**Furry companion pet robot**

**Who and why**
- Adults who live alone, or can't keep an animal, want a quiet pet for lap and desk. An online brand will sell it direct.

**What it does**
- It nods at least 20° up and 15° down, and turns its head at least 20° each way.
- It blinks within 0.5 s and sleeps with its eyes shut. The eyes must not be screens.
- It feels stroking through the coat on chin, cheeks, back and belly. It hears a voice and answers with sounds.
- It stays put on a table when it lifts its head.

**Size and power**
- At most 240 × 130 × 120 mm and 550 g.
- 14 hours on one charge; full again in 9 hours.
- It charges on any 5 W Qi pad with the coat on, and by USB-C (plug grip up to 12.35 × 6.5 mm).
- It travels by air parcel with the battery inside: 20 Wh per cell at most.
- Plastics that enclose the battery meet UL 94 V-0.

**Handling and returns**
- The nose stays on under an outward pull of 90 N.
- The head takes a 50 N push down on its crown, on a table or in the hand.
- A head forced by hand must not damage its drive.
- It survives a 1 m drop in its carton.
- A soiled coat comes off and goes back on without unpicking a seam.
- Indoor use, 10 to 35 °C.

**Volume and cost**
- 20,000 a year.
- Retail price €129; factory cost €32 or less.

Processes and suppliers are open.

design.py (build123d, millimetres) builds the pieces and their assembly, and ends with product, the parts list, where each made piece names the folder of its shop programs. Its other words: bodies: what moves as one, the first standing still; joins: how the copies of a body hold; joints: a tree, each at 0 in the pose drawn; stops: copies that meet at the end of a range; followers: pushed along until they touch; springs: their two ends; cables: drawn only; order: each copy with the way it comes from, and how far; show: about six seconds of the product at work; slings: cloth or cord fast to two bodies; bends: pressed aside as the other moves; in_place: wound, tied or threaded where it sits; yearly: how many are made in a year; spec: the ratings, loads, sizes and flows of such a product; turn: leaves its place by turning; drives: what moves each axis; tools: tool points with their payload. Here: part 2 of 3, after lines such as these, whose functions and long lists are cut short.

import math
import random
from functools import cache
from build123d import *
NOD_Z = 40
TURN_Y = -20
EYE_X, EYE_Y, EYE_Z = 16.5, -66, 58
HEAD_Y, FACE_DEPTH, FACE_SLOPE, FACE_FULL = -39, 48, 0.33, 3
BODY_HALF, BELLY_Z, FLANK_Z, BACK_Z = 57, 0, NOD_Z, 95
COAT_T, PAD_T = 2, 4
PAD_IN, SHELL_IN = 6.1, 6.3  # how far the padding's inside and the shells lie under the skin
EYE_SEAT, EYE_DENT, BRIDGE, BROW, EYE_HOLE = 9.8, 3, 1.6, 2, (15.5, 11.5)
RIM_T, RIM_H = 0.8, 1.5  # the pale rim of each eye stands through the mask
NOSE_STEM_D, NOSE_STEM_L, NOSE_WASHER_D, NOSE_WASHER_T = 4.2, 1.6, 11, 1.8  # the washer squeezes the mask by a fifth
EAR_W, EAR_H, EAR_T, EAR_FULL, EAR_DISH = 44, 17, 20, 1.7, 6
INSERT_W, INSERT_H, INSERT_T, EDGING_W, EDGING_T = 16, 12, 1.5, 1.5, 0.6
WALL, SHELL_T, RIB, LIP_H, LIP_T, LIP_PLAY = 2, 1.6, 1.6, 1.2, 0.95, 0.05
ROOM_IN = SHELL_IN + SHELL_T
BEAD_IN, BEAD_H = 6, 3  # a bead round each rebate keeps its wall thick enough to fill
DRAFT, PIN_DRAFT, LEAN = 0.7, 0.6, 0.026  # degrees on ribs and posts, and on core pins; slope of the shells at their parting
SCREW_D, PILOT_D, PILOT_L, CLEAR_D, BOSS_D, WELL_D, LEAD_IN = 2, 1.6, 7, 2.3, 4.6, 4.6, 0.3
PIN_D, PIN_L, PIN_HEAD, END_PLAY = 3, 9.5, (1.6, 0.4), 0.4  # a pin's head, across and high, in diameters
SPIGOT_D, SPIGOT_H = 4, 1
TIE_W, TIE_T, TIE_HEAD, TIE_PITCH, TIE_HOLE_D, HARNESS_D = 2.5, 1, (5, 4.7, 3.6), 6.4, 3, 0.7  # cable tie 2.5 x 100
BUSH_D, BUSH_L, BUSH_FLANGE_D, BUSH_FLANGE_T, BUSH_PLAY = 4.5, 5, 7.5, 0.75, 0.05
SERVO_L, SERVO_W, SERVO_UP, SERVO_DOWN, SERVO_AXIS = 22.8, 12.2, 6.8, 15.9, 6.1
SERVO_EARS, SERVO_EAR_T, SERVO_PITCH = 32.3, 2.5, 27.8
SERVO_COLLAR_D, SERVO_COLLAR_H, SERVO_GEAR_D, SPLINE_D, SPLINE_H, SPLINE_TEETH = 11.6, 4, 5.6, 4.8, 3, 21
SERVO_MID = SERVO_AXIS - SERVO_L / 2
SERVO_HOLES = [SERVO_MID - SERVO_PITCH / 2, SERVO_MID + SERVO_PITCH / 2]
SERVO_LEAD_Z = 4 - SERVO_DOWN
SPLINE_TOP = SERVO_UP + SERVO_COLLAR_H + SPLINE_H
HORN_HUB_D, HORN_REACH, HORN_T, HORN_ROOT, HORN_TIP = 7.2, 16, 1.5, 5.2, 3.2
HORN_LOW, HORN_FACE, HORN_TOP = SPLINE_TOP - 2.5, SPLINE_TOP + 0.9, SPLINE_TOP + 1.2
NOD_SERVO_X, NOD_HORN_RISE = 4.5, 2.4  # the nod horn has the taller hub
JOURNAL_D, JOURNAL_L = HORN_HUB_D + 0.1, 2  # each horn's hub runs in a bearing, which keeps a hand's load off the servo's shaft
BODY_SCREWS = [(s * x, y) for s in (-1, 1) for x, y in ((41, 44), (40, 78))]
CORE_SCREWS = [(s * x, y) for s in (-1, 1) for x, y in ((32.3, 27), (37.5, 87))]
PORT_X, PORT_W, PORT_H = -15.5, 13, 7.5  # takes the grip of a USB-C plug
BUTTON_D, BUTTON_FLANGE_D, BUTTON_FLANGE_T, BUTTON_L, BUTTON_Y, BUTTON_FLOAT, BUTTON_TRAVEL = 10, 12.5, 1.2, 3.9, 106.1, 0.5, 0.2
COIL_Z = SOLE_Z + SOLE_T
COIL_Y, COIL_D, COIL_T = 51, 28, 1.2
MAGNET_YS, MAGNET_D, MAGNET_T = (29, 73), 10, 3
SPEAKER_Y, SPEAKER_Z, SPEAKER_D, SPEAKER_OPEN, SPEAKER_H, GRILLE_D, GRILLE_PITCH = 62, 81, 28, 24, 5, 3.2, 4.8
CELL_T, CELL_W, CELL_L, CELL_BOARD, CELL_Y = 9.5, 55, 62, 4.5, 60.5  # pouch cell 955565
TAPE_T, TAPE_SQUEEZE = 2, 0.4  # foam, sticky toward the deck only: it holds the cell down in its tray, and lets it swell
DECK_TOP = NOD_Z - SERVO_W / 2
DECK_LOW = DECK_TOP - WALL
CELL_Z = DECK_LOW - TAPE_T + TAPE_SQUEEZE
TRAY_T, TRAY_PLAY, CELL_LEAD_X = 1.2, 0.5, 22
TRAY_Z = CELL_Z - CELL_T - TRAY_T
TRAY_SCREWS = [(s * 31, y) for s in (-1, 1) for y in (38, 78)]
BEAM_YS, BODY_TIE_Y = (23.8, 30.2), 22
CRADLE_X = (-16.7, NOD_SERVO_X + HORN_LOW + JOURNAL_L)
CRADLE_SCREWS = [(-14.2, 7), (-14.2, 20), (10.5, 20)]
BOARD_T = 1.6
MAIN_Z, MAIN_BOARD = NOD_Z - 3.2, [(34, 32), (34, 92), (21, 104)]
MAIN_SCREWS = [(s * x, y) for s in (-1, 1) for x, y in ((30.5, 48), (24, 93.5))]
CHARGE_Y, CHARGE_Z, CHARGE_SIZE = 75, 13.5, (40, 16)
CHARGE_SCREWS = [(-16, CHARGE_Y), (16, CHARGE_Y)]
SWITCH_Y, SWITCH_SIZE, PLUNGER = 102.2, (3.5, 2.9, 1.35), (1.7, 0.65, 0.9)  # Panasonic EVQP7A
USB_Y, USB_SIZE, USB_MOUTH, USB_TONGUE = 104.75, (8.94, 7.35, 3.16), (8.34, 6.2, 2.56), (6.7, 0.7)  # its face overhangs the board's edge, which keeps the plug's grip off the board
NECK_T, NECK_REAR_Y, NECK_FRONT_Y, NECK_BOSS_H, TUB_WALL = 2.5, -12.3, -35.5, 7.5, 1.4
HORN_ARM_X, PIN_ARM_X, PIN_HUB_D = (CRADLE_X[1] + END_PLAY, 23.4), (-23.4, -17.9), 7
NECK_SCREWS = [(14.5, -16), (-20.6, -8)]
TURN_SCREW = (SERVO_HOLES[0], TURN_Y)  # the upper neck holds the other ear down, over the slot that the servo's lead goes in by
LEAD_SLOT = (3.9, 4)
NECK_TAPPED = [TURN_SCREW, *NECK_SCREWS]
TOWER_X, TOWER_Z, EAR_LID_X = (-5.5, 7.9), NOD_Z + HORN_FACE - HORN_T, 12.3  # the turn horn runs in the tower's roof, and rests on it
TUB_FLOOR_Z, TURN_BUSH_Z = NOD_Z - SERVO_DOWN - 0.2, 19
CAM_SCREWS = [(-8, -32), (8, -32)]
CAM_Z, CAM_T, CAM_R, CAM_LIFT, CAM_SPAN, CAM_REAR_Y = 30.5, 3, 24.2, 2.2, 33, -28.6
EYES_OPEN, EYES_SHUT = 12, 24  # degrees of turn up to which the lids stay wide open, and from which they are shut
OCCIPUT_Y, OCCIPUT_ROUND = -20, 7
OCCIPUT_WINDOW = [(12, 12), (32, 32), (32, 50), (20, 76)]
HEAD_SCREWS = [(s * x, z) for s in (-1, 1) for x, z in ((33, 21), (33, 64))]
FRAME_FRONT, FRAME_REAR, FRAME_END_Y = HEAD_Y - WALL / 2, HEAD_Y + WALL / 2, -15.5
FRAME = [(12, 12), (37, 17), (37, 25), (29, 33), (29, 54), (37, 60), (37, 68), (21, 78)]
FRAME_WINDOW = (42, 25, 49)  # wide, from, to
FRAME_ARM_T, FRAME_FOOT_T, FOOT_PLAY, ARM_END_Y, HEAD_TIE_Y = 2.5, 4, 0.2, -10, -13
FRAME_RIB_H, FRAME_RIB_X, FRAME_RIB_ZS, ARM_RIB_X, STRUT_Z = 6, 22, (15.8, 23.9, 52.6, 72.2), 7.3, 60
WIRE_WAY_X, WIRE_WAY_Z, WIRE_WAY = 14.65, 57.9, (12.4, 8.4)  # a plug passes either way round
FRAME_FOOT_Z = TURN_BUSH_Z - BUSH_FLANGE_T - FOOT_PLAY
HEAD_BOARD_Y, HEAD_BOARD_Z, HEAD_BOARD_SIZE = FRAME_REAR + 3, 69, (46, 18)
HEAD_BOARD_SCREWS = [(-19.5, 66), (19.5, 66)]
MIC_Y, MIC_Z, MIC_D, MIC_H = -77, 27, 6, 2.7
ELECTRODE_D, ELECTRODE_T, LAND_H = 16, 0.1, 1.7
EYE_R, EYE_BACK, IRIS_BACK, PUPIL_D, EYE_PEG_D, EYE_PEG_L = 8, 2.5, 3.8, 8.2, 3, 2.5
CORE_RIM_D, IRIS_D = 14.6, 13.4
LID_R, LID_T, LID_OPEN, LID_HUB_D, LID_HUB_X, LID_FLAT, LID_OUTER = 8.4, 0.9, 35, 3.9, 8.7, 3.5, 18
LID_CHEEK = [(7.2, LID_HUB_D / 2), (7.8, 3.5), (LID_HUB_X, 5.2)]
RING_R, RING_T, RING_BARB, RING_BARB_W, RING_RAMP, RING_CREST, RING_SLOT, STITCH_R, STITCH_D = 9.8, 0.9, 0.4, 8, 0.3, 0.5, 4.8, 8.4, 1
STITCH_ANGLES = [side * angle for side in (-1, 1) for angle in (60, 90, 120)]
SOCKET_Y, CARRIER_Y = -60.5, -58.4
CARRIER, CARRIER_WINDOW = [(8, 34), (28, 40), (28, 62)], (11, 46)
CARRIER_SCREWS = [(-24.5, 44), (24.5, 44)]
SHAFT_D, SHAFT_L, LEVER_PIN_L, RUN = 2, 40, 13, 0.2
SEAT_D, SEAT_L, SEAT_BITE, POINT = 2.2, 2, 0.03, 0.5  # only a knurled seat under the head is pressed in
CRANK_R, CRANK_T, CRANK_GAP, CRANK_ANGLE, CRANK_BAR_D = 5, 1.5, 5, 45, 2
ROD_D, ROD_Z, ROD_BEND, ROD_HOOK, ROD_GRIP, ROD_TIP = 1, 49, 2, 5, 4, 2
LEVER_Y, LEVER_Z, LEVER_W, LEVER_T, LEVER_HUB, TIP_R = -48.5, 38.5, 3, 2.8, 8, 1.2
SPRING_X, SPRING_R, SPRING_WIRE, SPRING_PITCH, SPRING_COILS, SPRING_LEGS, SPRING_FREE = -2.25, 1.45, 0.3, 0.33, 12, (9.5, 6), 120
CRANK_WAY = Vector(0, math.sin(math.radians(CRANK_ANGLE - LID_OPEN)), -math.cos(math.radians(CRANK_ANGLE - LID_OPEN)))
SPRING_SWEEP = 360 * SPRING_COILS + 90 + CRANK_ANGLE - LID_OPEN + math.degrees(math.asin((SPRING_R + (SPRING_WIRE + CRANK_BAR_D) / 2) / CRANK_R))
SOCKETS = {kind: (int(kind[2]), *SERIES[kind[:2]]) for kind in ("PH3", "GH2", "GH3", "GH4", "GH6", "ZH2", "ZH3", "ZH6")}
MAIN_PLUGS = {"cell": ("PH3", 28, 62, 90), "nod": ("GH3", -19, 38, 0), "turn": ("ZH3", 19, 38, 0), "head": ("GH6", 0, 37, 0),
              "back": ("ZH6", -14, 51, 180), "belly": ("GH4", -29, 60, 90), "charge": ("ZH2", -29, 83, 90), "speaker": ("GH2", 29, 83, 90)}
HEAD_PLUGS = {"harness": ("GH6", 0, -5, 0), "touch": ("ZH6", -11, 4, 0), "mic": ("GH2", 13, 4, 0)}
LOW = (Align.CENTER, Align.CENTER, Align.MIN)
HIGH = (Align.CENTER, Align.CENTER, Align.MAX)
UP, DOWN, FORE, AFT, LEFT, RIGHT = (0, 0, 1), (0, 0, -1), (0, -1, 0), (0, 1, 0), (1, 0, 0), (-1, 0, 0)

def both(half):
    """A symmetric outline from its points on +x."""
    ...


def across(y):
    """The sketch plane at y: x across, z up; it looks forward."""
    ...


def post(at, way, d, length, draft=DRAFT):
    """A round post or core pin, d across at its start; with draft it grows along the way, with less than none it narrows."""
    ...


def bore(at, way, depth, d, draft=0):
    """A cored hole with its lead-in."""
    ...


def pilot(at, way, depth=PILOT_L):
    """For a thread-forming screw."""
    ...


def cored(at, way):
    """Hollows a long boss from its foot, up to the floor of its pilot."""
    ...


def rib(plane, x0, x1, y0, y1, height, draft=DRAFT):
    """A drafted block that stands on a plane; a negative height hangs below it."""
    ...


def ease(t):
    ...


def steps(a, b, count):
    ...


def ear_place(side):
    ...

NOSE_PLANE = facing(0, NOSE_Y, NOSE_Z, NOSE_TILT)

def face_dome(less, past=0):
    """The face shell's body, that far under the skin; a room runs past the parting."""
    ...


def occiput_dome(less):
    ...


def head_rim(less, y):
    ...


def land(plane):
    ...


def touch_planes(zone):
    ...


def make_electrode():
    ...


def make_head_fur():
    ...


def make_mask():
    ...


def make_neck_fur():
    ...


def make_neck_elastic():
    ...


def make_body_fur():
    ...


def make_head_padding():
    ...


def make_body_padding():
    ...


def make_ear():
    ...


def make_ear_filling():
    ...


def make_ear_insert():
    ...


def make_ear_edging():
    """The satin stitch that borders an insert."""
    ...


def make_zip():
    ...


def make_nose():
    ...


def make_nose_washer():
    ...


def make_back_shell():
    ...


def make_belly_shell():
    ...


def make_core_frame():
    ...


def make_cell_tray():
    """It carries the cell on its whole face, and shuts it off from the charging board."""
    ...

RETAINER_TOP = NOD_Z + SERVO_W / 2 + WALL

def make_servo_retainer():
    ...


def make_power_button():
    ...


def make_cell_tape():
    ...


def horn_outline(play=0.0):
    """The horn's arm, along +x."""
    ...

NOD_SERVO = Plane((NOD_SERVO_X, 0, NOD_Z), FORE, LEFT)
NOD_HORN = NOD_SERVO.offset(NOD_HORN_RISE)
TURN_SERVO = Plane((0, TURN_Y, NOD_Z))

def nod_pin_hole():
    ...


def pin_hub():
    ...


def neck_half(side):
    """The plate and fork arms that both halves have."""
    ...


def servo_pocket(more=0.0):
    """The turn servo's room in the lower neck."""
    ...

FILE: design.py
def lead_slot():
    """The turn servo's lead goes down this with it."""
    return rib(Plane.XY.offset(NOD_Z), SERVO_AXIS - 1, SERVO_AXIS + LEAD_SLOT[0], TURN_Y - LEAD_SLOT[1] / 2, TURN_Y + LEAD_SLOT[1] / 2, -NECK_T - 1)


def make_neck_lower():
    with BuildPart() as neck:
        add(neck_half(-1))
        add(pin_hub())
        add(nod_pin_hole(), mode=Mode.SUBTRACT)
        add(servo_pocket(TUB_WALL - 0.05))
        add(post((0, TURN_Y, TURN_BUSH_Z), UP, BUSH_D + 3.6, TUB_FLOOR_Z - TURN_BUSH_Z - 1))
        add([post((x, y, NOD_Z - NECK_BOSS_H), UP, BOSS_D, NECK_BOSS_H - 1) for x, y in NECK_TAPPED])
        add([post((x, y, CAM_Z + CAM_T / 2), UP, BOSS_D + 0.6, NOD_Z - CAM_Z - CAM_T / 2 - 1) for x, y in CAM_SCREWS])
        add([post((x, y, CAM_Z + CAM_T / 2), DOWN, SPIGOT_D, 1.2, 0) for x, y in CAM_SCREWS])
        add([servo_pocket(), lead_slot()], mode=Mode.SUBTRACT)
        add(bore((0, TURN_Y, TURN_BUSH_Z), UP, 8, BUSH_D - 0.04), mode=Mode.SUBTRACT)
        add([pilot((x, y, NOD_Z), DOWN, NECK_BOSS_H - 1) for x, y in NECK_TAPPED], mode=Mode.SUBTRACT)
        add([post((x, y, NOD_Z), DOWN, CLEAR_D - 0.2, 12, PIN_DRAFT) for x, y in CAM_SCREWS], mode=Mode.SUBTRACT)
    return neck.part


def tower_rooms():
    """Under the upper neck's tower: the turn servo's top, and its ear."""
    base, half = Plane.XY.offset(NOD_Z), SERVO_W / 2 + 0.3
    return [rib(base, TOWER_X[0] - 1, x, TURN_Y - half, TURN_Y + half, high)
            for x, high in ((SERVO_AXIS + 0.3, HORN_LOW - 0.2), (SERVO_MID + SERVO_EARS / 2 + 0.3, SERVO_EAR_T))]


def make_neck_upper():
    with BuildPart() as neck:
        add(neck_half(1))
        add(rib(Plane.XY.offset(NOD_Z), PIN_ARM_X[0] - 1, PIN_ARM_X[1] + 1, -PIN_HUB_D / 2 - 0.3, 3, NECK_T, 0), mode=Mode.SUBTRACT)
        add([post((x, y, NOD_Z + NECK_BOSS_H - 1), DOWN, BOSS_D, NECK_BOSS_H - 2) for x, y in CAM_SCREWS])
        with BuildSketch(Plane.XY.offset(NOD_Z)):  # clear of the turn servo and its ears
            with Locations((SERVO_MID, TURN_Y)):
                Rectangle(SERVO_EARS + 0.6, SERVO_W + 0.6)
            with Locations(((PIN_ARM_X[1] + SERVO_MID + SERVO_EARS / 2 + 0.3) / 2, NECK_REAR_Y)):
                Rectangle(SERVO_MID + SERVO_EARS / 2 + 0.3 - PIN_ARM_X[1], 4)
            with Locations(*NECK_SCREWS):
                Circle(CLEAR_D / 2)
        extrude(amount=NECK_T, mode=Mode.SUBTRACT)
        base, front = Plane.XY.offset(NOD_Z), 2 * TURN_Y - NECK_REAR_Y - 0.3
        add([rib(base, *TOWER_X, front, NECK_REAR_Y, TOWER_Z - NOD_Z), rib(base, TOWER_X[0], EAR_LID_X, front, NECK_REAR_Y, SERVO_EAR_T + RIB)])
        add(tower_rooms(), mode=Mode.SUBTRACT)
        add(bore((0, TURN_Y, TOWER_Z), DOWN, 2 * JOURNAL_L, JOURNAL_D), mode=Mode.SUBTRACT)
        add([pilot((x, y, NOD_Z), UP, NECK_BOSS_H) for x, y in CAM_SCREWS], mode=Mode.SUBTRACT)
    return neck.part


def cam_point(degrees):
    """The cam's edge, about the turn axis. The pet looks about with open eyes on its middle; it blinks by a flick to either end, and sleeps with its head turned there."""
    def track(a):
        r = CAM_R + TIP_R + CAM_LIFT * ease((abs(a) - EYES_OPEN) / (EYES_SHUT - EYES_OPEN))
        return Vector(r * math.sin(math.radians(a)), -r * math.cos(math.radians(a)))
    way = (track(degrees + 0.01) - track(degrees - 0.01)).normalized()
    return track(degrees) + Vector(-way.Y, way.X) * TIP_R


def make_blink_cam():
    edge, rear = [cam_point(a) for a in steps(-CAM_SPAN, CAM_SPAN, 44)], CAM_REAR_Y - TURN_Y
    with BuildPart() as cam:
        with BuildSketch():
            with BuildLine():
                Spline(*edge)
                Polyline(edge[-1], (12, rear), (-12, rear), edge[0])
            make_face()
        extrude(amount=CAM_T / 2, both=True)
        with Locations(*[(x, y - TURN_Y, CAM_T / 2) for x, y in CAM_SCREWS]):
            CounterBoreHole(CLEAR_D / 2, SPIGOT_D / 2 + 0.05, 1.4)
    return cam.part


# ================================================================ head
RING_D, RING_CATCH = 2 * (RING_R + RING_T), EYE_Y - SOCKET_Y
RING_CREST_Z = RING_CATCH - RING_RAMP - RING_CREST


def eye_bores():
    return [post((s * EYE_X, SOCKET_Y, EYE_Z), FORE, RING_D + 0.1, 25, 0.6) for s in (-1, 1)]


def make_face_shell():
    with BuildPart() as room:
        add(face_dome(ROOM_IN, WALL))
        add([land(plane) for plane in touch_planes("face")], mode=Mode.SUBTRACT)
        add([post((x, FRAME_FRONT, z), FORE, WELL_D + 2 * RIB, 45) for x, z in HEAD_SCREWS], mode=Mode.SUBTRACT)
        sockets = Compound([post((s * EYE_X, SOCKET_Y, EYE_Z), FORE, RING_D + 2.6, 25) for s in (-1, 1)])
        add(sockets.cut(rib(across(SOCKET_Y), -LID_HUB_X, LID_HUB_X, EYE_Z - RING_SLOT / 2, EYE_Z + RING_SLOT / 2, SOCKET_Y - EYE_Y + RING_SLOT / 2)), mode=Mode.SUBTRACT)
        add(post((0, MIC_Y + MIC_H, MIC_Z), FORE, MIC_D + 2.6, 10).cut(post((0, MIC_Y, MIC_Z), AFT, MIC_D + 0.1, MIC_H, 0)), mode=Mode.SUBTRACT)
    with BuildPart() as shell:
        add(face_dome(SHELL_IN))
        extrude(Face(head_rim(ROOM_IN - LIP_T, HEAD_Y)), LIP_H, AFT)
        add(room.part, mode=Mode.SUBTRACT)
        add(eye_bores(), mode=Mode.SUBTRACT)
        add([post((x, FRAME_FRONT - WALL, z), FORE, WELL_D, 45) for x, z in HEAD_SCREWS], mode=Mode.SUBTRACT)
        add([bore((x, FRAME_FRONT, z), FORE, WALL, CLEAR_D) for x, z in HEAD_SCREWS], mode=Mode.SUBTRACT)
        add(post((0, MIC_Y, MIC_Z), FORE, 2, 12, 0), mode=Mode.SUBTRACT)
    return shell.part


def make_occiput_shell():
    bosses = [post((x, FRAME_REAR, z), AFT, BOSS_D + 1, 25) for x, z in HEAD_SCREWS]
    with BuildPart() as shell:
        add(occiput_dome(SHELL_IN))
        extrude(Face(head_rim(BEAD_IN, HEAD_Y)), BEAD_H, AFT)
        extrude(Face(head_rim(ROOM_IN - LIP_T - LIP_PLAY, HEAD_Y)), LIP_H + 0.1, AFT, mode=Mode.SUBTRACT)
        add(occiput_dome(ROOM_IN).cut(*bosses), mode=Mode.SUBTRACT)
        add([post((x, FRAME_REAR, z), AFT, BOSS_D + 1, LIP_H + 0.1 - WALL / 2) for x, z in HEAD_SCREWS])
        add([post((x, FRAME_REAR, z), FORE, SPIGOT_D, WALL - 0.2, 0) for x, z in HEAD_SCREWS])
        add([hole((x, FRAME_FRONT + 0.2, z), AFT) for x, z in HEAD_SCREWS for hole in (pilot, cored)], mode=Mode.SUBTRACT)
        with BuildSketch(across(OCCIPUT_Y)):
            Polygon(*both(OCCIPUT_WINDOW), align=None)
            fillet(vertices(), 4)
        extrude(amount=OCCIPUT_ROUND, mode=Mode.SUBTRACT)
    return shell.part


HORN_Z = NOD_Z + HORN_TOP
ARM_TOP = HORN_Z + FRAME_ARM_T - (HEAD_TIE_Y - TURN_Y) * math.tan(math.radians(DRAFT))  # at the tie


def make_head_frame():
    rear, reach = across(FRAME_REAR), FRAME_REAR - FRAME_END_Y
    sag = (TURN_Y - FRAME_REAR) * math.tan(math.radians(DRAFT))
    with BuildPart() as frame:
        with BuildSketch(rear):
            Polygon(*both(FRAME), align=None)
            fillet(vertices(), 2)
            with Locations((0, sum(FRAME_WINDOW[1:]) / 2)):
                RectangleRounded(FRAME_WINDOW[0], FRAME_WINDOW[2] - FRAME_WINDOW[1], 2, mode=Mode.SUBTRACT)
            with Locations(*HEAD_SCREWS):
                Circle(SPIGOT_D / 2 + 0.1, mode=Mode.SUBTRACT)
            with Locations((-WIRE_WAY_X, WIRE_WAY_Z), (WIRE_WAY_X, WIRE_WAY_Z)):
                RectangleRounded(*WIRE_WAY, 1, mode=Mode.SUBTRACT)
        extrude(amount=WALL)
        add(rib(rear, -8, 8, HORN_Z - sag, HORN_Z + FRAME_ARM_T + sag, FRAME_REAR - ARM_END_Y))  # the arm on the horn, and its two flanges
        for low, end in ((HORN_Z - 3.6, TURN_Y - 12), (TOWER_Z + 0.3, TURN_Y + 2)):  # they step up over the neck's tower
            add([rib(rear, x - 0.9, x + 0.9, low, HORN_Z + 4.5, FRAME_REAR - end) for x in (-ARM_RIB_X, ARM_RIB_X)])
        front, (z0, z1, z2, z3) = across(FRAME_FRONT), FRAME_RIB_ZS
        add([rib(front, -FRAME_RIB_X, FRAME_RIB_X, z - RIB / 2, z + RIB / 2, FRAME_RIB_H) for z in FRAME_RIB_ZS])
        for side in (-1, 1):  # ribs lead the loads of arm, foot and turn stops to the screws
            for x, low, high in ((FRAME_RIB_X, z0 - RIB / 2, z3 + RIB / 2), (ARM_RIB_X, z2, z3), (5, z0, z1)):
                add(rib(front, side * x - RIB / 2, side * x + RIB / 2, low, high, FRAME_RIB_H))
            add(post((side * FRAME_RIB_X, CARRIER_Y + WALL, STRUT_Z), AFT, 2.6, FRAME_FRONT - CARRIER_Y - WALL))  # a strut behind each eye
        add(rib(rear, -6, 6, FRAME_FOOT_Z - FRAME_FOOT_T - sag, FRAME_FOOT_Z + sag, reach))  # the foot on the pin
        slot = Solid.extrude((Pos(0, TURN_Y, NOD_Z) * Rot(0, 0, -90) * horn_outline(0.03)).face(), (0, 0, 2 * HORN_TOP))
        add(rib(rear, -4.6, 4.6, TOWER_Z + 0.2, HORN_Z + 1, FRAME_REAR - TURN_Y + 5).cut(slot))  # two cheeks key the horn's arm
        add([post((x, CARRIER_Y + WALL, z), AFT, BOSS_D, FRAME_FRONT - CARRIER_Y - WALL) for x, z in CARRIER_SCREWS])
        add([post((x, CARRIER_Y + WALL, z), FORE, SPIGOT_D, 1, 0) for x, z in CARRIER_SCREWS])
        add([post((x, HEAD_BOARD_Y, z), FORE, BOSS_D, HEAD_BOARD_Y - FRAME_REAR) for x, z in HEAD_BOARD_SCREWS])
        add([hole((x, CARRIER_Y + WALL - 1, z), AFT) for x, z in CARRIER_SCREWS for hole in (pilot, cored)], mode=Mode.SUBTRACT)
        add([pilot((x, HEAD_BOARD_Y, z), FORE, HEAD_BOARD_Y - FRAME_FRONT) for x, z in HEAD_BOARD_SCREWS], mode=Mode.SUBTRACT)
        add(frame_holes(), mode=Mode.SUBTRACT)
    return frame.part


def frame_holes():
    """The pressed pin's below; the horn screw's and the harness tie's above."""
    above = [(0, TURN_Y, CLEAR_D), (-TIE_PITCH / 2, HEAD_TIE_Y, TIE_HOLE_D), (TIE_PITCH / 2, HEAD_TIE_Y, TIE_HOLE_D)]
    return [post((0, TURN_Y, FRAME_FOOT_Z + 1), DOWN, PIN_D - 0.03, 60, 0), *[post((x, y, HORN_Z - 1), UP, d, 60, 0) for x, y, d in above]]


def mouth_pin(x, y, z, d):
    """The lead-in of a hole that opens toward +x, and the shank of its core pin."""
    return [post((x, y, z), RIGHT, d + 2 * LEAD_IN, LEAD_IN + 0.1, -45), post((x, y, z), LEFT, d + 2 * LEAD_IN, 40, 0)]


def carrier_holes(side):
    """The lid shaft and the lever's pin slide in from the left, through a lead-in, until their knurled seats bite there."""
    holes = []
    for y, z, mouth in ((EYE_Y, EYE_Z, SHAFT_L / 2), (LEVER_Y, LEVER_Z, LEVER_PIN_L / 2)):
        hole = post((side * 2, y, z), (side, 0, 0), SEAT_D - SEAT_BITE if side > 0 else SHAFT_D + 0.1, 60, 0)
        holes.append(hole.fuse(*mouth_pin(mouth, y, z, SEAT_D - SEAT_BITE)) if side > 0 else hole)
    return holes


def carrier_pocket(side):
    """Cores out the arm that carries an eye."""
    return rib(across(CARRIER_Y + WALL), *sorted((side * (LID_HUB_X + 1.6), side * (SHAFT_L / 2 - 1.4))), EYE_Z - 0.9, EYE_Z + 0.9, 6.5)


def make_eye_carrier():
    front, rear = across(CARRIER_Y), across(CARRIER_Y + WALL)
    with BuildPart() as carrier:
        with BuildSketch(rear):
            Polygon(*both(CARRIER), align=None)
            with Locations((0, CARRIER_WINDOW[1])):  # the pushrod passes here, and the spring's leg bears on its top
                Rectangle(CARRIER_WINDOW[0], EYE_Z + SPRING_R + SPRING_WIRE / 2 - CARRIER_WINDOW[1], align=(Align.CENTER, Align.MIN), mode=Mode.SUBTRACT)
            fillet(vertices(), 1)
            with Locations(*CARRIER_SCREWS):
                Circle(CLEAR_D / 2, mode=Mode.SUBTRACT)
        extrude(amount=WALL)
        add([post((x, CARRIER_Y + WALL, z), FORE, SPIGOT_D + 0.1, 1.1, 0) for x, z in CARRIER_SCREWS], mode=Mode.SUBTRACT)
        for side in (-1, 1):
            x0, x1 = sorted((side * (LID_HUB_X + END_PLAY / 2), side * SHAFT_L / 2))
            add(rib(front, x0, x1, EYE_Z - 2.1, EYE_Z + 2.1, CARRIER_Y - EYE_Y))
            add(post((x0 + 0.1, EYE_Y, EYE_Z), LEFT, 2 * SHAFT_D, x1 - x0 - 0.2, 0))
            add(post((side * EYE_X, EYE_Y, EYE_Z), FORE, 2 * SHAFT_D - 0.1, EYE_BACK, 0))
            add(post((side * EYE_X, EYE_Y - EYE_BACK, EYE_Z), FORE, EYE_PEG_D, EYE_PEG_L, 0))
            add(carrier_pocket(side), mode=Mode.SUBTRACT)
            x0, x1 = sorted((side * (LEVER_HUB / 2 + 0.1), side * (LEVER_PIN_L / 2 + 0.1)))
            add(rib(rear, x0, x1, LEVER_Z - 3, LEVER_Z + 3, CARRIER_Y + WALL - LEVER_Y - 2.8))
            add(carrier_holes(side), mode=Mode.SUBTRACT)
    return carrier.part


def eye_ball():
    with BuildPart() as ball:
        Sphere(EYE_R, rotation=(0, 0, 0))
        split(bisect_by=Plane.XY.offset(EYE_BACK))
    return ball.part


def make_eye_core():
    with BuildPart() as core:
        Cylinder(PUPIL_D / 2, EYE_R, align=LOW)
        Cylinder(CORE_RIM_D / 2, IRIS_BACK, align=LOW)
        add(eye_ball(), mode=Mode.INTERSECT)
        add(bore((0, 0, EYE_BACK), UP, EYE_PEG_L + 0.5, EYE_PEG_D + 0.06), mode=Mode.SUBTRACT)
    return core.part


def make_eye_iris():
    with BuildPart() as iris:
        add(eye_ball())
        split(bisect_by=Plane.XY.offset(IRIS_BACK))
        Cylinder(IRIS_D / 2, 2 * EYE_R, mode=Mode.INTERSECT)
        Cylinder(PUPIL_D / 2 + 0.03, 2 * EYE_R, mode=Mode.SUBTRACT)
    return iris.part


def lid_bore():
    return post((-LID_HUB_X - 1, 0, 0), LEFT, SHAFT_D + RUN, 2 * LID_HUB_X + 2, 0).fuse(*mouth_pin(LID_HUB_X, 0, 0, SHAFT_D + RUN))


def make_eyelids():
    """Both lids arch over +z on hubs along x; the crank's bar joins them below."""
    with BuildPart() as lids:
        with BuildSketch(Plane(Rot(-45, 0, 0))):
            with Locations((EYE_X, 0)):
                Circle(LID_R + LID_T)
                Circle(LID_R, mode=Mode.SUBTRACT)
            Polygon((0, 0), (0, -EYE_X), (2 * EYE_X, -EYE_X), (2 * EYE_X, -EYE_X * math.tan(math.radians(LID_OUTER))), (EYE_X, 0), align=None, mode=Mode.INTERSECT)
        revolve(axis=Axis.X, revolution_arc=-90)
        with BuildSketch():
            Polygon((CRANK_GAP / 2, 0), (CRANK_GAP / 2, -LID_HUB_D / 2), *[(x, -r) for x, r in LID_CHEEK], (LID_HUB_X, 0), align=None)
        cheek = revolve(axis=Axis.X, mode=Mode.PRIVATE)
        add(cheek & rib(Plane.XY.offset(-LID_HUB_D / 2 - 0.1), 0, EYE_X, -LID_FLAT, LID_FLAT, 2 * LID_HUB_D, 0))
        with BuildSketch(Plane.YZ.offset(CRANK_GAP / 2)):
            Polygon((0.1 - LID_HUB_D / 2, 0), (-1.3, -CRANK_R), (1.3, -CRANK_R), (LID_HUB_D / 2 - 0.1, 0), align=None)
            with Locations((0, -CRANK_R)):
                Circle(1.3)
        extrude(amount=CRANK_T, dir=LEFT)
        mirror(about=Plane.YZ)
        add(post((-CRANK_GAP / 2, 0, -CRANK_R), LEFT, CRANK_BAR_D, CRANK_GAP, 0))
        add(lid_bore(), mode=Mode.SUBTRACT)
    return lids.part


def make_eye_ring():
    """It looks along +z from the eye's centre. The mask is sewn to its flat top, and its rim keeps the cut edge and the pile off the lid.
    Two arms snap behind the face's socket, and their ramps let go when the coat is changed."""
    outer, end, top = RING_R + RING_T, EYE_Y - CARRIER_Y + 0.05, EYE_SEAT - COAT_T
    with BuildPart() as ring:
        with BuildSketch(Plane.XZ):
            with BuildLine():
                Polyline((0, top), (outer - 1.2, top), (outer - 0.1, top - 1.1), (outer + 0.05, RING_CATCH), (outer + RING_BARB, RING_CREST_Z + RING_CREST), (outer + RING_BARB, RING_CREST_Z),
                         (outer - 0.1, end), (RING_R + 0.08, end), (RING_R - 0.1, top - 1.5), (RING_R - 0.7, top - RING_T), (0, top - RING_T), close=True)
            make_face()
        revolve(axis=Axis.Z)
        with BuildSketch(Plane.XY.offset(RING_CATCH)):  # the barb stands only in the middle of each arm
            Circle(outer + 1)
            Circle(outer + 0.05, mode=Mode.SUBTRACT)
            Rectangle(RING_BARB_W, 2 * RING_D, mode=Mode.SUBTRACT)
        extrude(amount=end - RING_CATCH, mode=Mode.SUBTRACT)
        with BuildSketch(Plane.XY.offset(top)):
            Ellipse(EYE_HOLE[0] / 2 + RIM_T, EYE_HOLE[1] / 2 + RIM_T)
        extrude(amount=RIM_H)
        Sphere(RING_R - 0.1, arc_size1=0, align=LOW, mode=Mode.SUBTRACT)
        with BuildSketch():
            Ellipse(EYE_HOLE[0] / 2, EYE_HOLE[1] / 2)
            with Locations(*[Vector(STITCH_R, 0).rotate(Axis.Z, angle) for angle in STITCH_ANGLES]):
                Circle(STITCH_D / 2)
        extrude(amount=outer, mode=Mode.SUBTRACT)
        add(ring_slots(), mode=Mode.SUBTRACT)
    return ring.part


def ring_slots():
    """They part the two arms, whose roots are rounded."""
    slots = rib(Plane.XY.offset(-10), -15, 15, -RING_SLOT / 2 - 0.7, RING_SLOT / 2 + 0.7, 10 + RING_SLOT / 2, 3)
    return slots.fillet(RING_SLOT / 2 - 0.2, slots.edges().filter_by(Axis.X).group_by(Axis.Z)[-1])


def make_blink_lever():
    """About its pin, along x: the nylon tip below rides on the acetal cam in a film of silicone grease, and the boss above is moulded over the pushrod."""
    tip_y, low, high = TURN_Y - CAM_R - TIP_R - LEVER_Y, CAM_Z - LEVER_Z, ROD_Z - LEVER_Z
    rod = make_pushrod()
    with BuildPart() as lever:
        with BuildSketch(Plane.YZ):
            with Locations((0, (low + high) / 2)):
                SlotCenterToCenter(high - low, LEVER_W, rotation=90)
        extrude(amount=LEVER_T / 2, both=True)
        add(post((0, -ROD_GRIP, high), AFT, 3.4, ROD_GRIP + LEVER_W / 2 + 0.3, 0))
        add(Pos(0, -LEVER_Y, -LEVER_Z) * rod, mode=Mode.SUBTRACT)
        add([post((0, 0, 0), way, 5, LEVER_HUB / 2, -DRAFT) for way in (LEFT, RIGHT)])
        add(post((0, 0, low), AFT, 2 * TIP_R, tip_y, 0))
        with Locations(Location((0, tip_y, low), (90, 0, 0))):
            Sphere(TIP_R)
        add(post((-LEVER_HUB, 0, 0), LEFT, SHAFT_D + RUN, 2 * LEVER_HUB, 0), mode=Mode.SUBTRACT)
    return lever.part


def rod_corners():
    """The pushrod's centre line from its hook in the lever: forward, then up under the crank's bar, in line with the lever's pin.
    The spring takes up all play one way. Before the face goes on, the rod's front bend is trimmed with a slotted key until the lids just shut at full turn;
    they run free for 6 degrees past open and shut."""
    bar = Vector(0, EYE_Y, EYE_Z) + CRANK_WAY * CRANK_R
    way = (bar - (0, LEVER_Y, LEVER_Z)).normalized()
    touch = bar + Vector(0, -way.Z, way.Y) * ((CRANK_BAR_D + ROD_D) / 2)
    return [Vector(0, LEVER_Y, ROD_Z - ROD_HOOK), Vector(0, LEVER_Y, ROD_Z), touch - way * ((touch.Z - ROD_Z) / way.Z), touch + way * ROD_TIP]


def make_pushrod():
    with BuildPart() as rod:
        with BuildLine() as path:
            FilletPolyline(*rod_corners(), radius=ROD_BEND)
        with BuildSketch(Plane(rod_corners()[0], z_dir=UP)):
            Circle(ROD_D / 2)
        sweep(path=path.wire())
    return rod.part


@cache
def spring_path():
    """A torsion spring about z, with a straight leg at each end."""
    coil = Edge.make_helix(SPRING_PITCH, SPRING_PITCH * SPRING_SWEEP / 360, SPRING_R)
    way = lambda t: Vector((coil % t).X, (coil % t).Y).normalized()
    return Wire([Edge.make_line(coil @ 0 - way(0) * SPRING_LEGS[0], coil @ 0), coil, Edge.make_line(coil @ 1, coil @ 1 + way(1) * SPRING_LEGS[1])])


def make_lid_spring():
    with BuildPart() as spring:
        with BuildSketch(Plane(spring_path() @ 0, z_dir=spring_path() % 0)):
            Circle(SPRING_WIRE / 2)
        sweep(path=spring_path())
    return spring.part


def pin_profile(d, length, seat=0):
    """Radius and height, from point to head; a seat is a thicker length under the head."""
    r, head, top = d / 2, d * PIN_HEAD[0] / 2, length + d * PIN_HEAD[1]
    shank = [(r, length - seat - LEAD_IN), (SEAT_D / 2, length - seat), (SEAT_D / 2, length)] if seat else [(r, length)]
    return [(0, 0), (r - POINT, 0), (r, POINT), *shank, (head, length), (head, top), (0, top)]


def headed_pin(d, length, seat=0):
    """Knurled under its head, where it is pressed into plastic."""
    with BuildPart() as pin:
        with BuildSketch(Plane.XZ):
            Polygon(*pin_profile(d, length, seat), align=None)
        revolve(axis=Axis.Z)
    return pin.part


def make_pivot_pin():
    return headed_pin(PIN_D, PIN_L)


def make_lever_pin():
    return headed_pin(SHAFT_D, LEVER_PIN_L, SEAT_L)


def make_lid_shaft():
    return headed_pin(SHAFT_D, SHAFT_L, SEAT_L)


# ================================================================ boards, bare
def bare_board(outline, holes):
    with BuildPart() as board:
        with BuildSketch():
            Polygon(*outline, align=None)
            with Locations(*holes):
                Circle(1.1, mode=Mode.SUBTRACT)
        extrude(amount=BOARD_T, dir=UP)
    return board.part


def cornered(wide, high, corner=1.5):
    return both([(wide / 2 - corner, -high / 2), (wide / 2, corner - high / 2), (wide / 2, high / 2 - corner), (wide / 2 - corner, high / 2)])


MAIN_PLANE = Plane.XY.offset(MAIN_Z)
HEAD_BOARD_PLANE = Plane((0, HEAD_BOARD_Y, HEAD_BOARD_Z), RIGHT, AFT)
HEAD_BOARD_HOLES = [(-x, z - HEAD_BOARD_Z) for x, z in HEAD_BOARD_SCREWS]
CHARGE_HOLES = [(x, y - CHARGE_Y) for x, y in CHARGE_SCREWS]


def make_main_board():
    return bare_board(both(MAIN_BOARD), MAIN_SCREWS)


def make_head_board():
    return bare_board(cornered(*HEAD_BOARD_SIZE), HEAD_BOARD_HOLES)


def make_charging_board():
    return bare_board(cornered(*CHARGE_SIZE), CHARGE_HOLES)


# ================================================================ bought parts
def make_screw(length, machine=False):
    """Pan head with a cross recess: thread-forming, or ISO 7045."""
    with BuildPart() as screw:
        Cylinder(2 if machine else 1.9, 1.6, align=LOW)
        fillet(screw.edges().group_by(Axis.Z)[-1], 0.8)
        Cylinder(SCREW_D / 2, length, align=HIGH)
        chamfer(screw.edges().group_by(Axis.Z)[0], 0.24 if machine else 0.7)
        with Locations((0, 0, 1.6)):
            Box(2, 0.5, 2, mode=Mode.SUBTRACT)
            Box(0.5, 2, 2, mode=Mode.SUBTRACT)
    return screw.part


def make_bush():
    with BuildPart() as bush:
        Cylinder(BUSH_FLANGE_D / 2, BUSH_FLANGE_T, align=HIGH)
        Cylinder(BUSH_D / 2, BUSH_L - BUSH_FLANGE_T, align=LOW)
        chamfer(bush.edges().group_by(Axis.Z)[-1], LEAD_IN)
        Hole((PIN_D + BUSH_PLAY) / 2)
    return bush.part


def make_tie(plate):
    """Drawn shut round the harness, which lies on z = 0, and through two holes in the plate below it."""
    with BuildPart() as tie:
        with BuildSketch(Plane.XZ):
            with Locations((0, (HARNESS_D + 0.1 - plate) / 2)):
                RectangleRounded(TIE_PITCH + TIE_T, HARNESS_D + 0.1 + plate + 2 * TIE_T, TIE_T)
                Rectangle(TIE_PITCH - TIE_T, HARNESS_D + 0.1 + plate, mode=Mode.SUBTRACT)
        extrude(amount=TIE_W / 2, both=True)
        with Locations((0, 0, HARNESS_D + TIE_T / 2)):
            Box(*TIE_HEAD, align=LOW)
    return tie.part


def make_servo_case():
    with BuildPart() as case:
        with BuildSketch(Plane.XY.offset(-SERVO_DOWN)):
            with Locations((SERVO_MID, 0)):
                RectangleRounded(SERVO_L, SERVO_W, 0.6)
        extrude(amount=SERVO_DOWN + SERVO_UP)
        with BuildSketch():
            with Locations((SERVO_MID, 0)):
                RectangleRounded(SERVO_EARS, SERVO_W, 1.2)
            with Locations(*[(x, 0) for x in SERVO_HOLES]):
                Circle(1.1, mode=Mode.SUBTRACT)
        extrude(amount=SERVO_EAR_T)
        with BuildSketch(Plane.XY.offset(SERVO_UP)):
            Circle(SERVO_COLLAR_D / 2)
            with Locations((-SERVO_COLLAR_D / 2 - 0.8, 0)):
                Circle(SERVO_GEAR_D / 2)
        extrude(amount=SERVO_COLLAR_H)
        with Locations((0, 0, SERVO_UP + SERVO_COLLAR_H)):
            Hole(SPLINE_D / 2 + 0.05, 5)
        with Locations((SERVO_AXIS, 0, SERVO_LEAD_Z)):
            Box(2, 3.9, 2.6, mode=Mode.SUBTRACT)
    return case.part


def make_servo_output():
    with BuildPart() as output:
        with Locations((0, 0, SPLINE_TOP)):
            Cylinder(SPLINE_D / 2, SPLINE_H + 4.9, align=HIGH)
            with PolarLocations(SPLINE_D / 2, SPLINE_TEETH):
                Box(0.5, 0.3, SPLINE_H - 0.4, align=HIGH, mode=Mode.SUBTRACT)
            Hole(SCREW_D / 2, 6)
    return output.part


def make_servo_horn(rise=0.0):
    with BuildPart() as horn:
        extrude(Plane.XY.offset(HORN_FACE + rise) * horn_outline(), HORN_T, DOWN)
        with Locations((0, 0, HORN_LOW)):
            Cylinder(HORN_HUB_D / 2, HORN_TOP + rise - HORN_LOW, align=LOW)
            Cylinder(SPLINE_D / 2, SPLINE_TOP - HORN_LOW, align=LOW, mode=Mode.SUBTRACT)
        Hole(CLEAR_D / 2, 2 * HORN_TOP)
        with Locations(*[(x, 0, HORN_TOP + rise) for x in (8, 11, 14)]):
            Hole(0.5)
    return horn.part


def make_cell():
    with BuildPart() as cell:
        Box(CELL_W, CELL_L, CELL_T, align=HIGH)
        fillet(cell.edges().filter_by(Axis.Y), 2.5)
        with Locations((0, -(CELL_L + CELL_BOARD) / 2, -CELL_T / 2)):  # protection board and thermistor under tape
            Box(CELL_W - 3, CELL_BOARD, 4)
    return cell.part


def make_speaker():
    with BuildPart() as speaker:
        with BuildSketch(Plane.XZ):
            with BuildLine():
                Polyline((0, -1), (5, -1.8), (SPEAKER_OPEN / 2, -0.6), (SPEAKER_OPEN / 2, 0), (SPEAKER_D / 2, 0), (SPEAKER_D / 2, -1.1), (11.7, -1.1), (11.4, -3.1), (6.75, -3.1), (6.75, -SPEAKER_H), (0, -SPEAKER_H), close=True)
            make_face()
        revolve(axis=Axis.Z)
        with Locations((9, 0, -3.1)):
            Box(3.5, 5, 0.6, align=HIGH)
    return speaker.part


def make_microphone():
    with BuildPart() as microphone:
        Cylinder(MIC_D / 2, MIC_H, align=HIGH)
        fillet(microphone.edges().group_by(Axis.Z)[-1], 0.25)
        Hole(0.4, 0.5)
    return microphone.part


def make_coil():
    with BuildPart() as coil:
        Cylinder(COIL_D / 2, COIL_T, align=LOW)
        Cylinder(COIL_D / 4, COIL_T / 2, align=LOW, mode=Mode.SUBTRACT)
    return coil.part


def make_magnet():
    with BuildPart() as magnet:
        Cylinder(MAGNET_D / 2, MAGNET_T, align=LOW)
        chamfer(magnet.edges().filter_by(GeomType.CIRCLE), 0.2)
    return magnet.part


def make_switch_body():
    with BuildPart() as body:
        Box(*SWITCH_SIZE, align=LOW)
        with Locations((0, SWITCH_SIZE[1] / 2, SWITCH_SIZE[2] / 2)):
            Box(PLUNGER[0] + 0.1, 2 * (2 * PLUNGER[1] + BUTTON_TRAVEL), PLUNGER[2] + 0.1, mode=Mode.SUBTRACT)
    return body.part

def make_switch_plunger():
    with BuildPart() as plunger:
        with Locations((0, SWITCH_SIZE[1] / 2 - PLUNGER[1] / 2, SWITCH_SIZE[2] / 2)):
            Box(PLUNGER[0], 3 * PLUNGER[1], PLUNGER[2])
    return plunger.part


def make_usb_socket():
    """It stands on z = 0, and its face looks to +y."""
    with BuildPart() as socket:
        with BuildSketch(Plane.XZ):
            with Locations((0, USB_SIZE[2] / 2)):
                RectangleRounded(USB_SIZE[0], USB_SIZE[2], 1.5)
        extrude(amount=USB_SIZE[1])
        with BuildSketch(Plane.XZ):
            with Locations((0, USB_SIZE[2] / 2)):
                RectangleRounded(USB_MOUTH[0], USB_MOUTH[2], 1.2)
                Rectangle(*USB_TONGUE, mode=Mode.SUBTRACT)
        extrude(amount=USB_MOUTH[1], mode=Mode.SUBTRACT)
    return socket.part


def make_plug(kind, tight=0.04):
    ways, pitch, ends, deep, high, mated, _ = SOCKETS[kind]
    with BuildPart() as body:
        with Locations((0, 0, 1.2)):
            Box((ways - 1) * pitch + ends - 1.4 + tight, deep - 1.4 + tight, mated - 1.2, align=LOW)
        with Locations((0, deep / 2 - 0.4, 2)):  # the key
            Box(1.2, 0.9, mated - 2, align=LOW)
    return body.part


def make_socket(kind):
    ways, pitch, ends, deep, high, mated, _ = SOCKETS[kind]
    with BuildPart() as socket:
        Box((ways - 1) * pitch + ends, deep, high, align=LOW)
        add(make_plug(kind, 0), mode=Mode.SUBTRACT)
    return socket.part


# ================================================================ places
def plug_place(plane, kind, x, y, turn):
    return plane.location * Pos(x, y, BOARD_T) * Rot(0, 0, turn) * Pos(0, SOCKETS[kind][-1])


def pointing(at, way):
    return Plane(at, z_dir=way).location


PLUGS = {name: (spec[0], plug_place(plane, *spec)) for plane, specs in ((MAIN_PLANE, MAIN_PLUGS), (HEAD_BOARD_PLANE, HEAD_PLUGS)) for name, spec in specs.items()}
SPRING_PLANE = Plane((SPRING_X, EYE_Y, EYE_Z), UP, LEFT)
EYES = [across(EYE_Y).location * Pos(s * EYE_X, EYE_Z) for s in (-1, 1)]
SCREWS = {  # length, the way the head looks, and where it bears
    "charging board": (6, UP, [(x, y, CHARGE_Z + BOARD_T) for x, y in CHARGE_SCREWS]),
    "main board": (6, UP, [(x, y, MAIN_Z + BOARD_T) for x, y in MAIN_SCREWS]),
    "head board": (6, AFT, [(x, HEAD_BOARD_Y + BOARD_T, z) for x, z in HEAD_BOARD_SCREWS]),
    "nose": (6, -NOSE_PLANE.z_dir, [NOSE_PLANE.offset(-NOSE_STEM_L - NOSE_WASHER_T).origin]),
    "carrier": (6, FORE, [(x, CARRIER_Y, z) for x, z in CARRIER_SCREWS]),
    "cell tray": (6, UP, [(x, y, DECK_TOP) for x, y in TRAY_SCREWS]),
    "core frame": (8, UP, [(x, y, DECK_TOP) for x, y in CORE_SCREWS]),
    "body": (8, UP, [(x, y, FLANK_Z + WALL) for x, y in BODY_SCREWS]),
    "turn servo": (8, UP, [(*TURN_SCREW, NOD_Z + SERVO_EAR_T)]),
    "neck": (8, UP, [(x, y, NOD_Z + NECK_T) for x, y in NECK_SCREWS]),
    "head": (8, FORE, [(x, FRAME_FRONT - WALL, z) for x, z in HEAD_SCREWS]),
    "retainer": (16, UP, [(x, y, RETAINER_TOP) for x, y in CRADLE_SCREWS]),
    "cam": (16, DOWN, [(x, y, CAM_Z - CAM_T / 2) for x, y in CAM_SCREWS]),
}


def screw_places(length):
    return [pointing(at, way) for long, way, spots in SCREWS.values() if long == length for at in spots]


def plug_places(kind):
    return [place for k, place in PLUGS.values() if k == kind]


if __name__ == "__main__":
    case, output, bush, edging = make_servo_case(), make_servo_output(), make_bush(), make_ear_edging()
    ear, filling, insert, electrode, magnet = make_ear(), make_ear_filling(), make_ear_insert(), make_electrode(), make_magnet()
    core, iris, ring, pivot = make_eye_core(), make_eye_iris(), make_eye_ring(), make_pivot_pin()
    screw = {length: make_screw(length) for length in (6, 8, 16)}
    socket, plug = {kind: make_socket(kind) for kind in SOCKETS}, {kind: make_plug(kind) for kind in SOCKETS}
    assembly = Compound(children=[
        make_belly_shell(),  # Belly shell-1
        make_back_shell(),  # Back shell-1
        make_core_frame(),  # Core frame-1
        make_servo_retainer(),  # Servo retainer-1
        Pos(0, CELL_Y, DECK_LOW - TAPE_T) * make_cell_tape(),  # Cell tape-1
        Pos(0, CELL_Y, CELL_Z) * make_cell(),  # Cell-1
        make_cell_tray(),  # Cell tray-1
        Pos(0, COIL_Y, COIL_Z) * make_coil(),  # Charging coil-1
        *[Pos(0, y, COIL_Z) * magnet for y in MAGNET_YS],  # Magnet
        Pos(0, CHARGE_Y, CHARGE_Z) * make_charging_board(),  # Charging board-1
        MAIN_PLANE.location * make_main_board(),  # Main board-1
        Pos(0, SWITCH_Y, MAIN_Z + BOARD_T) * make_switch_body(),  # Switch-1
        Pos(0, SWITCH_Y, MAIN_Z + BOARD_T) * make_switch_plunger(),  # Switch plunger-1
        Pos(PORT_X, USB_Y, MAIN_Z + BOARD_T) * make_usb_socket(),  # USB socket-1
        pointing((0, BUTTON_Y, FLANK_Z), AFT) * make_power_button(),  # Power button-1
        Pos(0, SPEAKER_Y, SPEAKER_Z) * make_speaker(),  # Speaker-1
        *[plane.location * electrode for zone in ("belly", "back", "face") for plane in touch_planes(zone)],  # Touch electrode
        NOD_SERVO.location * case,  # Nod servo-1
        NOD_SERVO.location * output,  # Nod servo output-1
        NOD_SERVO.location * make_servo_horn(NOD_HORN_RISE),  # Nod horn-1
        TURN_SERVO.location * case,  # Turn servo-1
        TURN_SERVO.location * output,  # Turn servo output-1
        TURN_SERVO.location * Rot(0, 0, -90) * make_servo_horn(),  # Turn horn-1
        NOD_HORN.offset(HORN_TOP).location * make_screw(8, True),  # Nod horn screw-1
        Pos(0, TURN_Y, HORN_Z + FRAME_ARM_T) * make_screw(8, True),  # Turn horn screw-1
        pointing((CRADLE_X[0], 0, NOD_Z), LEFT) * bush,  # Bush-1
        Pos(0, TURN_Y, TURN_BUSH_Z) * bush,  # Bush-2
        pointing((PIN_ARM_X[0] + PIN_L, 0, NOD_Z), RIGHT) * pivot,  # Pivot pin-1
        pointing((0, TURN_Y, FRAME_FOOT_Z - FRAME_FOOT_T + PIN_L), DOWN) * pivot,  # Pivot pin-2
        Pos(0, BODY_TIE_Y, RETAINER_TOP) * make_tie(WALL),  # Body tie-1
        Pos(0, HEAD_TIE_Y, ARM_TOP) * make_tie(2 * ARM_TOP - 2 * HORN_Z - FRAME_ARM_T),  # Head tie-1
        make_neck_lower(),  # Neck lower-1
        make_neck_upper(),  # Neck upper-1
        Pos(0, TURN_Y, CAM_Z) * make_blink_cam(),  # Blink cam-1
        make_head_frame(),  # Head frame-1
        make_face_shell(),  # Face shell-1
        make_occiput_shell(),  # Occiput shell-1
        HEAD_BOARD_PLANE.location * make_head_board(),  # Head board-1
        pointing((0, MIC_Y, MIC_Z), FORE) * make_microphone(),  # Microphone-1
        make_eye_carrier(),  # Eye carrier-1
        *[eye * core for eye in EYES],  # Eye core
        *[eye * iris for eye in EYES],  # Eye iris
        *[eye * ring for eye in EYES],  # Eye ring
        Pos(0, EYE_Y, EYE_Z) * Rot(CRANK_ANGLE - LID_OPEN, 0, 0) * make_eyelids(),  # Eyelids-1
        pointing((-SHAFT_L / 2, EYE_Y, EYE_Z), LEFT) * make_lid_shaft(),  # Lid shaft-1
        Pos(0, LEVER_Y, LEVER_Z) * make_blink_lever(),  # Blink lever-1
        pointing((-LEVER_PIN_L / 2, LEVER_Y, LEVER_Z), LEFT) * make_lever_pin(),  # Lever pin-1
        make_pushrod(),  # Pushrod-1
        SPRING_PLANE.location * make_lid_spring(),  # Lid spring-1
        *[place * socket["PH3"] for place in plug_places("PH3")],  # Socket PH3
        *[place * socket["GH2"] for place in plug_places("GH2")],  # Socket GH2
        *[place * socket["GH3"] for place in plug_places("GH3")],  # Socket GH3
        *[place * socket["GH4"] for place in plug_places("GH4")],  # Socket GH4
        *[place * socket["GH6"] for place in plug_places("GH6")],  # Socket GH6
        *[place * socket["ZH2"] for place in plug_places("ZH2")],  # Socket ZH2
        *[place * socket["ZH3"] for place in plug_places("ZH3")],  # Socket ZH3
        *[place * socket["ZH6"] for place in plug_places("ZH6")],  # Socket ZH6
        *[place * plug["PH3"] for place in plug_places("PH3")],  # Plug PH3
        *[place * plug["GH2"] for place in plug_places("GH2")],  # Plug GH2
        *[place * plug["GH3"] for place in plug_places("GH3")],  # Plug GH3
        *[place * plug["GH4"] for place in plug_places("GH4")],  # Plug GH4
        *[place * plug["GH6"] for place in plug_places("GH6")],  # Plug GH6
        *[place * plug["ZH2"] for place in plug_places("ZH2")],  # Plug ZH2
        *[place * plug["ZH3"] for place in plug_places("ZH3")],  # Plug ZH3
        *[place * plug["ZH6"] for place in plug_places("ZH6")],  # Plug ZH6
        *[place * screw[6] for place in screw_places(6)],  # Screw 2x6
        *[place * screw[8] for place in screw_places(8)],  # Screw 2x8
        *[place * screw[16] for place in screw_places(16)],  # Screw 2x16
        make_head_padding(),  # Head padding-1
        make_body_padding(),  # Body padding-1
        make_head_fur(),  # Head fur-1
        make_mask(),  # Mask-1
        make_neck_fur(),  # Neck fur-1
        make_neck_elastic(),  # Neck elastic-1
        make_body_fur(),  # Body fur-1
        *[ear_place(side) * ear for side in (-1, 1)],  # Ear
        *[ear_place(side) * filling for side in (-1, 1)],  # Ear filling
        *[ear_place(side) * Pos(0, 0, -EAR_DISH) * Rot(180, 0, 0) * insert for side in (-1, 1)],  # Ear insert
        *[ear_place(side) * Pos(0, 0, -EAR_DISH - INSERT_T) * Rot(180, 0, 0) * edging for side in (-1, 1)],  # Ear edging
        NOSE_PLANE.location * make_nose(),  # Nose-1
        NOSE_PLANE.offset(-NOSE_STEM_L - NOSE_WASHER_T).location * make_nose_washer(),  # Nose washer-1
        Pos(0, 0, FLANK_Z) * make_zip(),  # Zip-1
    ])


# ================================================================ names and leads
def copies(name, count, first=1):
    return [f"{name}-{k}" for k in range(first, first + count)]


def screws(*uses):
    names = [(use, long) for use, (long, _, spots) in SCREWS.items() for _ in spots]
    return [f"Screw 2x{long}-{[n for _, n in names[:k + 1]].count(long)}" for k, (use, long) in enumerate(names) if use in uses]


def plugged(what, uses):
    kinds = [kind for kind, _ in PLUGS.values()]
    return [f"{what} {kind}-{kinds[:k + 1].count(kind)}" for k, (use, kind) in enumerate(zip(PLUGS, kinds)) if use in uses]


def put(names, way, travel):
    return {"put": [names] if isinstance(names, str) else names, "from": list(way), "travel": travel}


def drive_in(use):
    return put(screws(use), SCREWS[use][1], SCREWS[use][0] + 45)


def stretch(body, d, corners):
    """A lead along straight lines, rounded at each corner."""
    corners = [Vector(c) for c in corners]
    ways = [(b - a).normalized() for a, b in zip(corners, corners[1:])]
    points = [(corners[0], ways[0])]
    for corner, before, after in zip(corners[1:], ways, ways[1:]):
        back = 4 * d * math.tan(math.radians(before.get_angle(after)) / 2)
        points += [(corner - before * back, before), (corner + after * back, after)]
    points.append((corners[-1], ways[-1]))
    points = [p for p, q in zip(points, [*points[1:], None]) if q is None or (q[0] - p[0]).dot(p[1]) > 0.3]
    return [[body, [round(v, 2) for v in at], [round(v, 3) for v in way]] for at, way in points]


def lead(d, finish, *stretches):
    return {"d": d, "finish": f"{finish} plastic", "through": [point for body, *corners in stretches for point in stretch(body, d, corners)]}


def into(use, rise, pin=None):
    """The last two corners of a lead: above its plug, and on it."""
    kind, place = PLUGS[use]
    ways, pitch, *_, mated, _ = SOCKETS[kind]
    x = 0 if pin is None else (pin - (ways - 1) / 2) * pitch
    return [(place * Pos(x, 0, mated + z)).position for z in (rise, 0)]


def harness_lead(k, colour):
    """One core of a six-way ribbon, tied at both ends of a loop with 15 to spare."""
    x, low, high = 0.8 * (k - 2.5), RETAINER_TOP + 0.4, ARM_TOP + 0.45
    above, end = into("head", 7.5, k)
    return lead(HARNESS_D, colour, ("body", end, above, (x, 31, above.Z), (x, 26, low), (x, 7, low), (x, 7, 56)), ("neck", (x, 5, 61), (x, 3, 67), (x, -5, 67), (x, -6, 63.5)),
                ("head", (x, -7, 62), (x, -7, high), (x, -15.8, high), *into("harness", 4.5, 5 - k)))


def touch_leads():
    """Each is soldered to its foil under a dot of hot melt. Those of the back lie in a service loop, which lets the shell rise by 70 with them plugged in."""
    def off(plane):
        return [plane.offset(ELECTRODE_T + z).origin for z in (0, 3.5)]
    back, belly, face = [], [], []
    for k, plane in enumerate(touch_planes("back")):
        above, end = into("back", 10, k)
        back.append(("body", *off(plane), (k - 22, 84 + k, 68), (k - 22, 84 + k, 58), (14 + k, 84 + k, 58), (14 + k, above.Y - k, 58), (above.X, above.Y - k, 58), above, end))
    for k, plane in enumerate(touch_planes("belly")):
        above, end = into("belly", 4, k)
        belly.append(("body", *off(plane), *[(x, end.Y, UNDER_TRAY) for x in ((12, -34) if plane.origin.X > 0 else (-34,))], (-37, end.Y, 24), (-37, end.Y, above.Z), above, end))
    for k, plane in enumerate(touch_planes("face")):
        side, x, y = math.copysign(1, plane.origin.X), WIRE_WAY_X + 1.25 * (2.5 - k), -48 - k % 3
        low = [(side * 32, y - 2, 33)] if plane.origin.Z < 30 else []
        above, end = into("touch", 4, k)
        face.append(("head", *off(plane), *low, (side * 31, y - 1, 52), *([(-15, y, WIRE_WAY_Z - 1), (6, y, WIRE_WAY_Z - 1)] if side < 0 else []), (x, y, WIRE_WAY_Z), (x, -30, WIRE_WAY_Z), (x, above.Y, 62), above, end))
    return [lead(0.6, "yellow", run) for run in belly + back + face]


NOD_LEAD_X, TURN_LEAD_Z = NOD_SERVO_X + SERVO_LEAD_Z, NOD_Z + SERVO_LEAD_Z
CELL_LEAD = Vector(CELL_LEAD_X, CELL_Y - CELL_L / 2 - CELL_BOARD, CELL_Z - CELL_T / 2)
UNDER_TRAY = TRAY_Z - 0.9
PAIR, SERVO_CORES = ("red", "black"), ("brown", "red", "orange")
CHARGE_TOP = CHARGE_Z + BOARD_T
BELLY_PADS, BACK_PADS, FACE_PADS = copies("Touch electrode", 4), copies("Touch electrode", 6, 5), copies("Touch electrode", 6, 11)
EAR_WAYS = [Plane(ear_place(side)) for side in (-1, 1)]
TAN, WHITE, BLACK, NATURAL = "#c39a7e fabric", "#ece4dc fabric", "black plastic", "#e8e6e0 plastic"
NOD_UNIT = "hobby servo micro 13 g, coreless, metal gears, 0.3 N m at 5 V, with a clutch that slips at 0.35 N m"
TURN_UNIT = "hobby servo, 9 g class, nylon gears, 0.15 N m at 5 V, with a clutch that slips at 0.18 N m"
SWITCH_UNIT = "tactile switch Panasonic EVQP7A, 3.5 x 2.9, side push, surface mount, 12 V 50 mA"
SPLINE_THREAD = [{"male": False, "d": SCREW_D, "pitch": 0.4, "from": [0, 0, SPLINE_TOP], "to": [0, 0, SPLINE_TOP - 6]}]
MADE = {
    "Belly shell": ("PC-ABS V0", BLACK), "Back shell": ("PC-ABS V0", BLACK), "Core frame": ("PC-ABS V0", NATURAL), "Servo retainer": ("PC-ABS V0", NATURAL), "Cell tray": ("PC-ABS V0", BLACK),
    "Power button": ("PC-ABS V0", NATURAL), "Cell tape": ("foam", "white rubber"), "Touch electrode": ("copper", "copper"),  # the electrodes are copper on adhesive film
    "Main board": ("FR4", "green plastic"), "Head board": ("FR4", "green plastic"), "Charging board": ("FR4", "green plastic"),
    "Neck lower": ("PA6-GF30", "dark grey plastic"), "Neck upper": ("PA6-GF30", "dark grey plastic"), "Blink cam": ("acetal (POM)", NATURAL),
    "Head frame": ("ABS", NATURAL), "Face shell": ("ABS", BLACK), "Occiput shell": ("ABS", BLACK), "Eye carrier": ("ABS", BLACK),
    "Eye core": ("ABS", BLACK), "Eye iris": ("acrylic", "#c4921c plastic"), "Eye ring": ("acetal (POM)", "#d9d3c4 plastic"), "Eyelids": ("acetal (POM)", "#ece4dc plastic"),
    **{name: ("stainless steel 304", "stainless steel") for name in ("Pivot pin", "Lever pin", "Lid shaft")}, "Blink lever": ("PA6", NATURAL),
    "Pushrod": ("stainless spring steel 301", "stainless steel"), "Lid spring": ("spring steel", "steel"),
    "Head padding": ("felt", "white fabric"), "Body padding": ("felt", "white fabric"),
    "Head fur": ("fabric", TAN), "Mask": ("fabric", WHITE), "Neck fur": ("fabric", TAN), "Body fur": ("fabric", TAN),
    "Ear": ("fabric", TAN), "Ear insert": ("felt", "#d9cfc6 fabric"), "Nose": ("ABS", BLACK), "Nose washer": ("ABS", BLACK),
}

product = {
    "name": "Furry companion pet robot",
    "yearly": 20000,
    "pieces": {
        **{name: {"folder": name.lower().replace(" ", "_"), "material": material, "finish": finish} for name, (material, finish) in MADE.items()},
        "Cell": {"bought": "lithium polymer pouch cell 955565, 3.7 V, 5000 mAh, rated to charge with 0.8 A at up to 55 C, with protection and a 100k thermistor", "finish": "aluminium", "material": "lithium polymer", "grams": 88},
        "Charging coil": {"bought": "Qi receiver coil 28 x 1.2 on ferrite, 12 uH, 5 W", "finish": "copper", "material": "copper", "grams": 3},
        "Magnet": {"bought": "MAGNET 10x3"},
        "Switch": {"bought": SWITCH_UNIT, "finish": "stainless steel", "material": "PA6", "grams": 0.03},
        "Switch plunger": {"bought": SWITCH_UNIT, "finish": BLACK, "material": "PA6", "grams": 0.005},
        "USB socket": {"bought": "USB-C socket, 16 pins, 8.94 x 7.35 x 3.16, surface mount at the board's edge", "finish": "stainless steel", "material": "steel", "grams": 0.8},
        "Speaker": {"bought": "mylar loudspeaker, 28 across and 5 high, 8 ohm, 0.5 W", "finish": "zinc steel", "material": "steel", "grams": 5.5},
        "Microphone": {"bought": "electret microphone, 6 across and 2.7 high, with solder pads, -42 dB", "finish": "aluminium", "material": "aluminium", "grams": 0.2},
        "Nod servo": {"bought": NOD_UNIT, "finish": BLACK, "material": "ABS", "grams": 12},
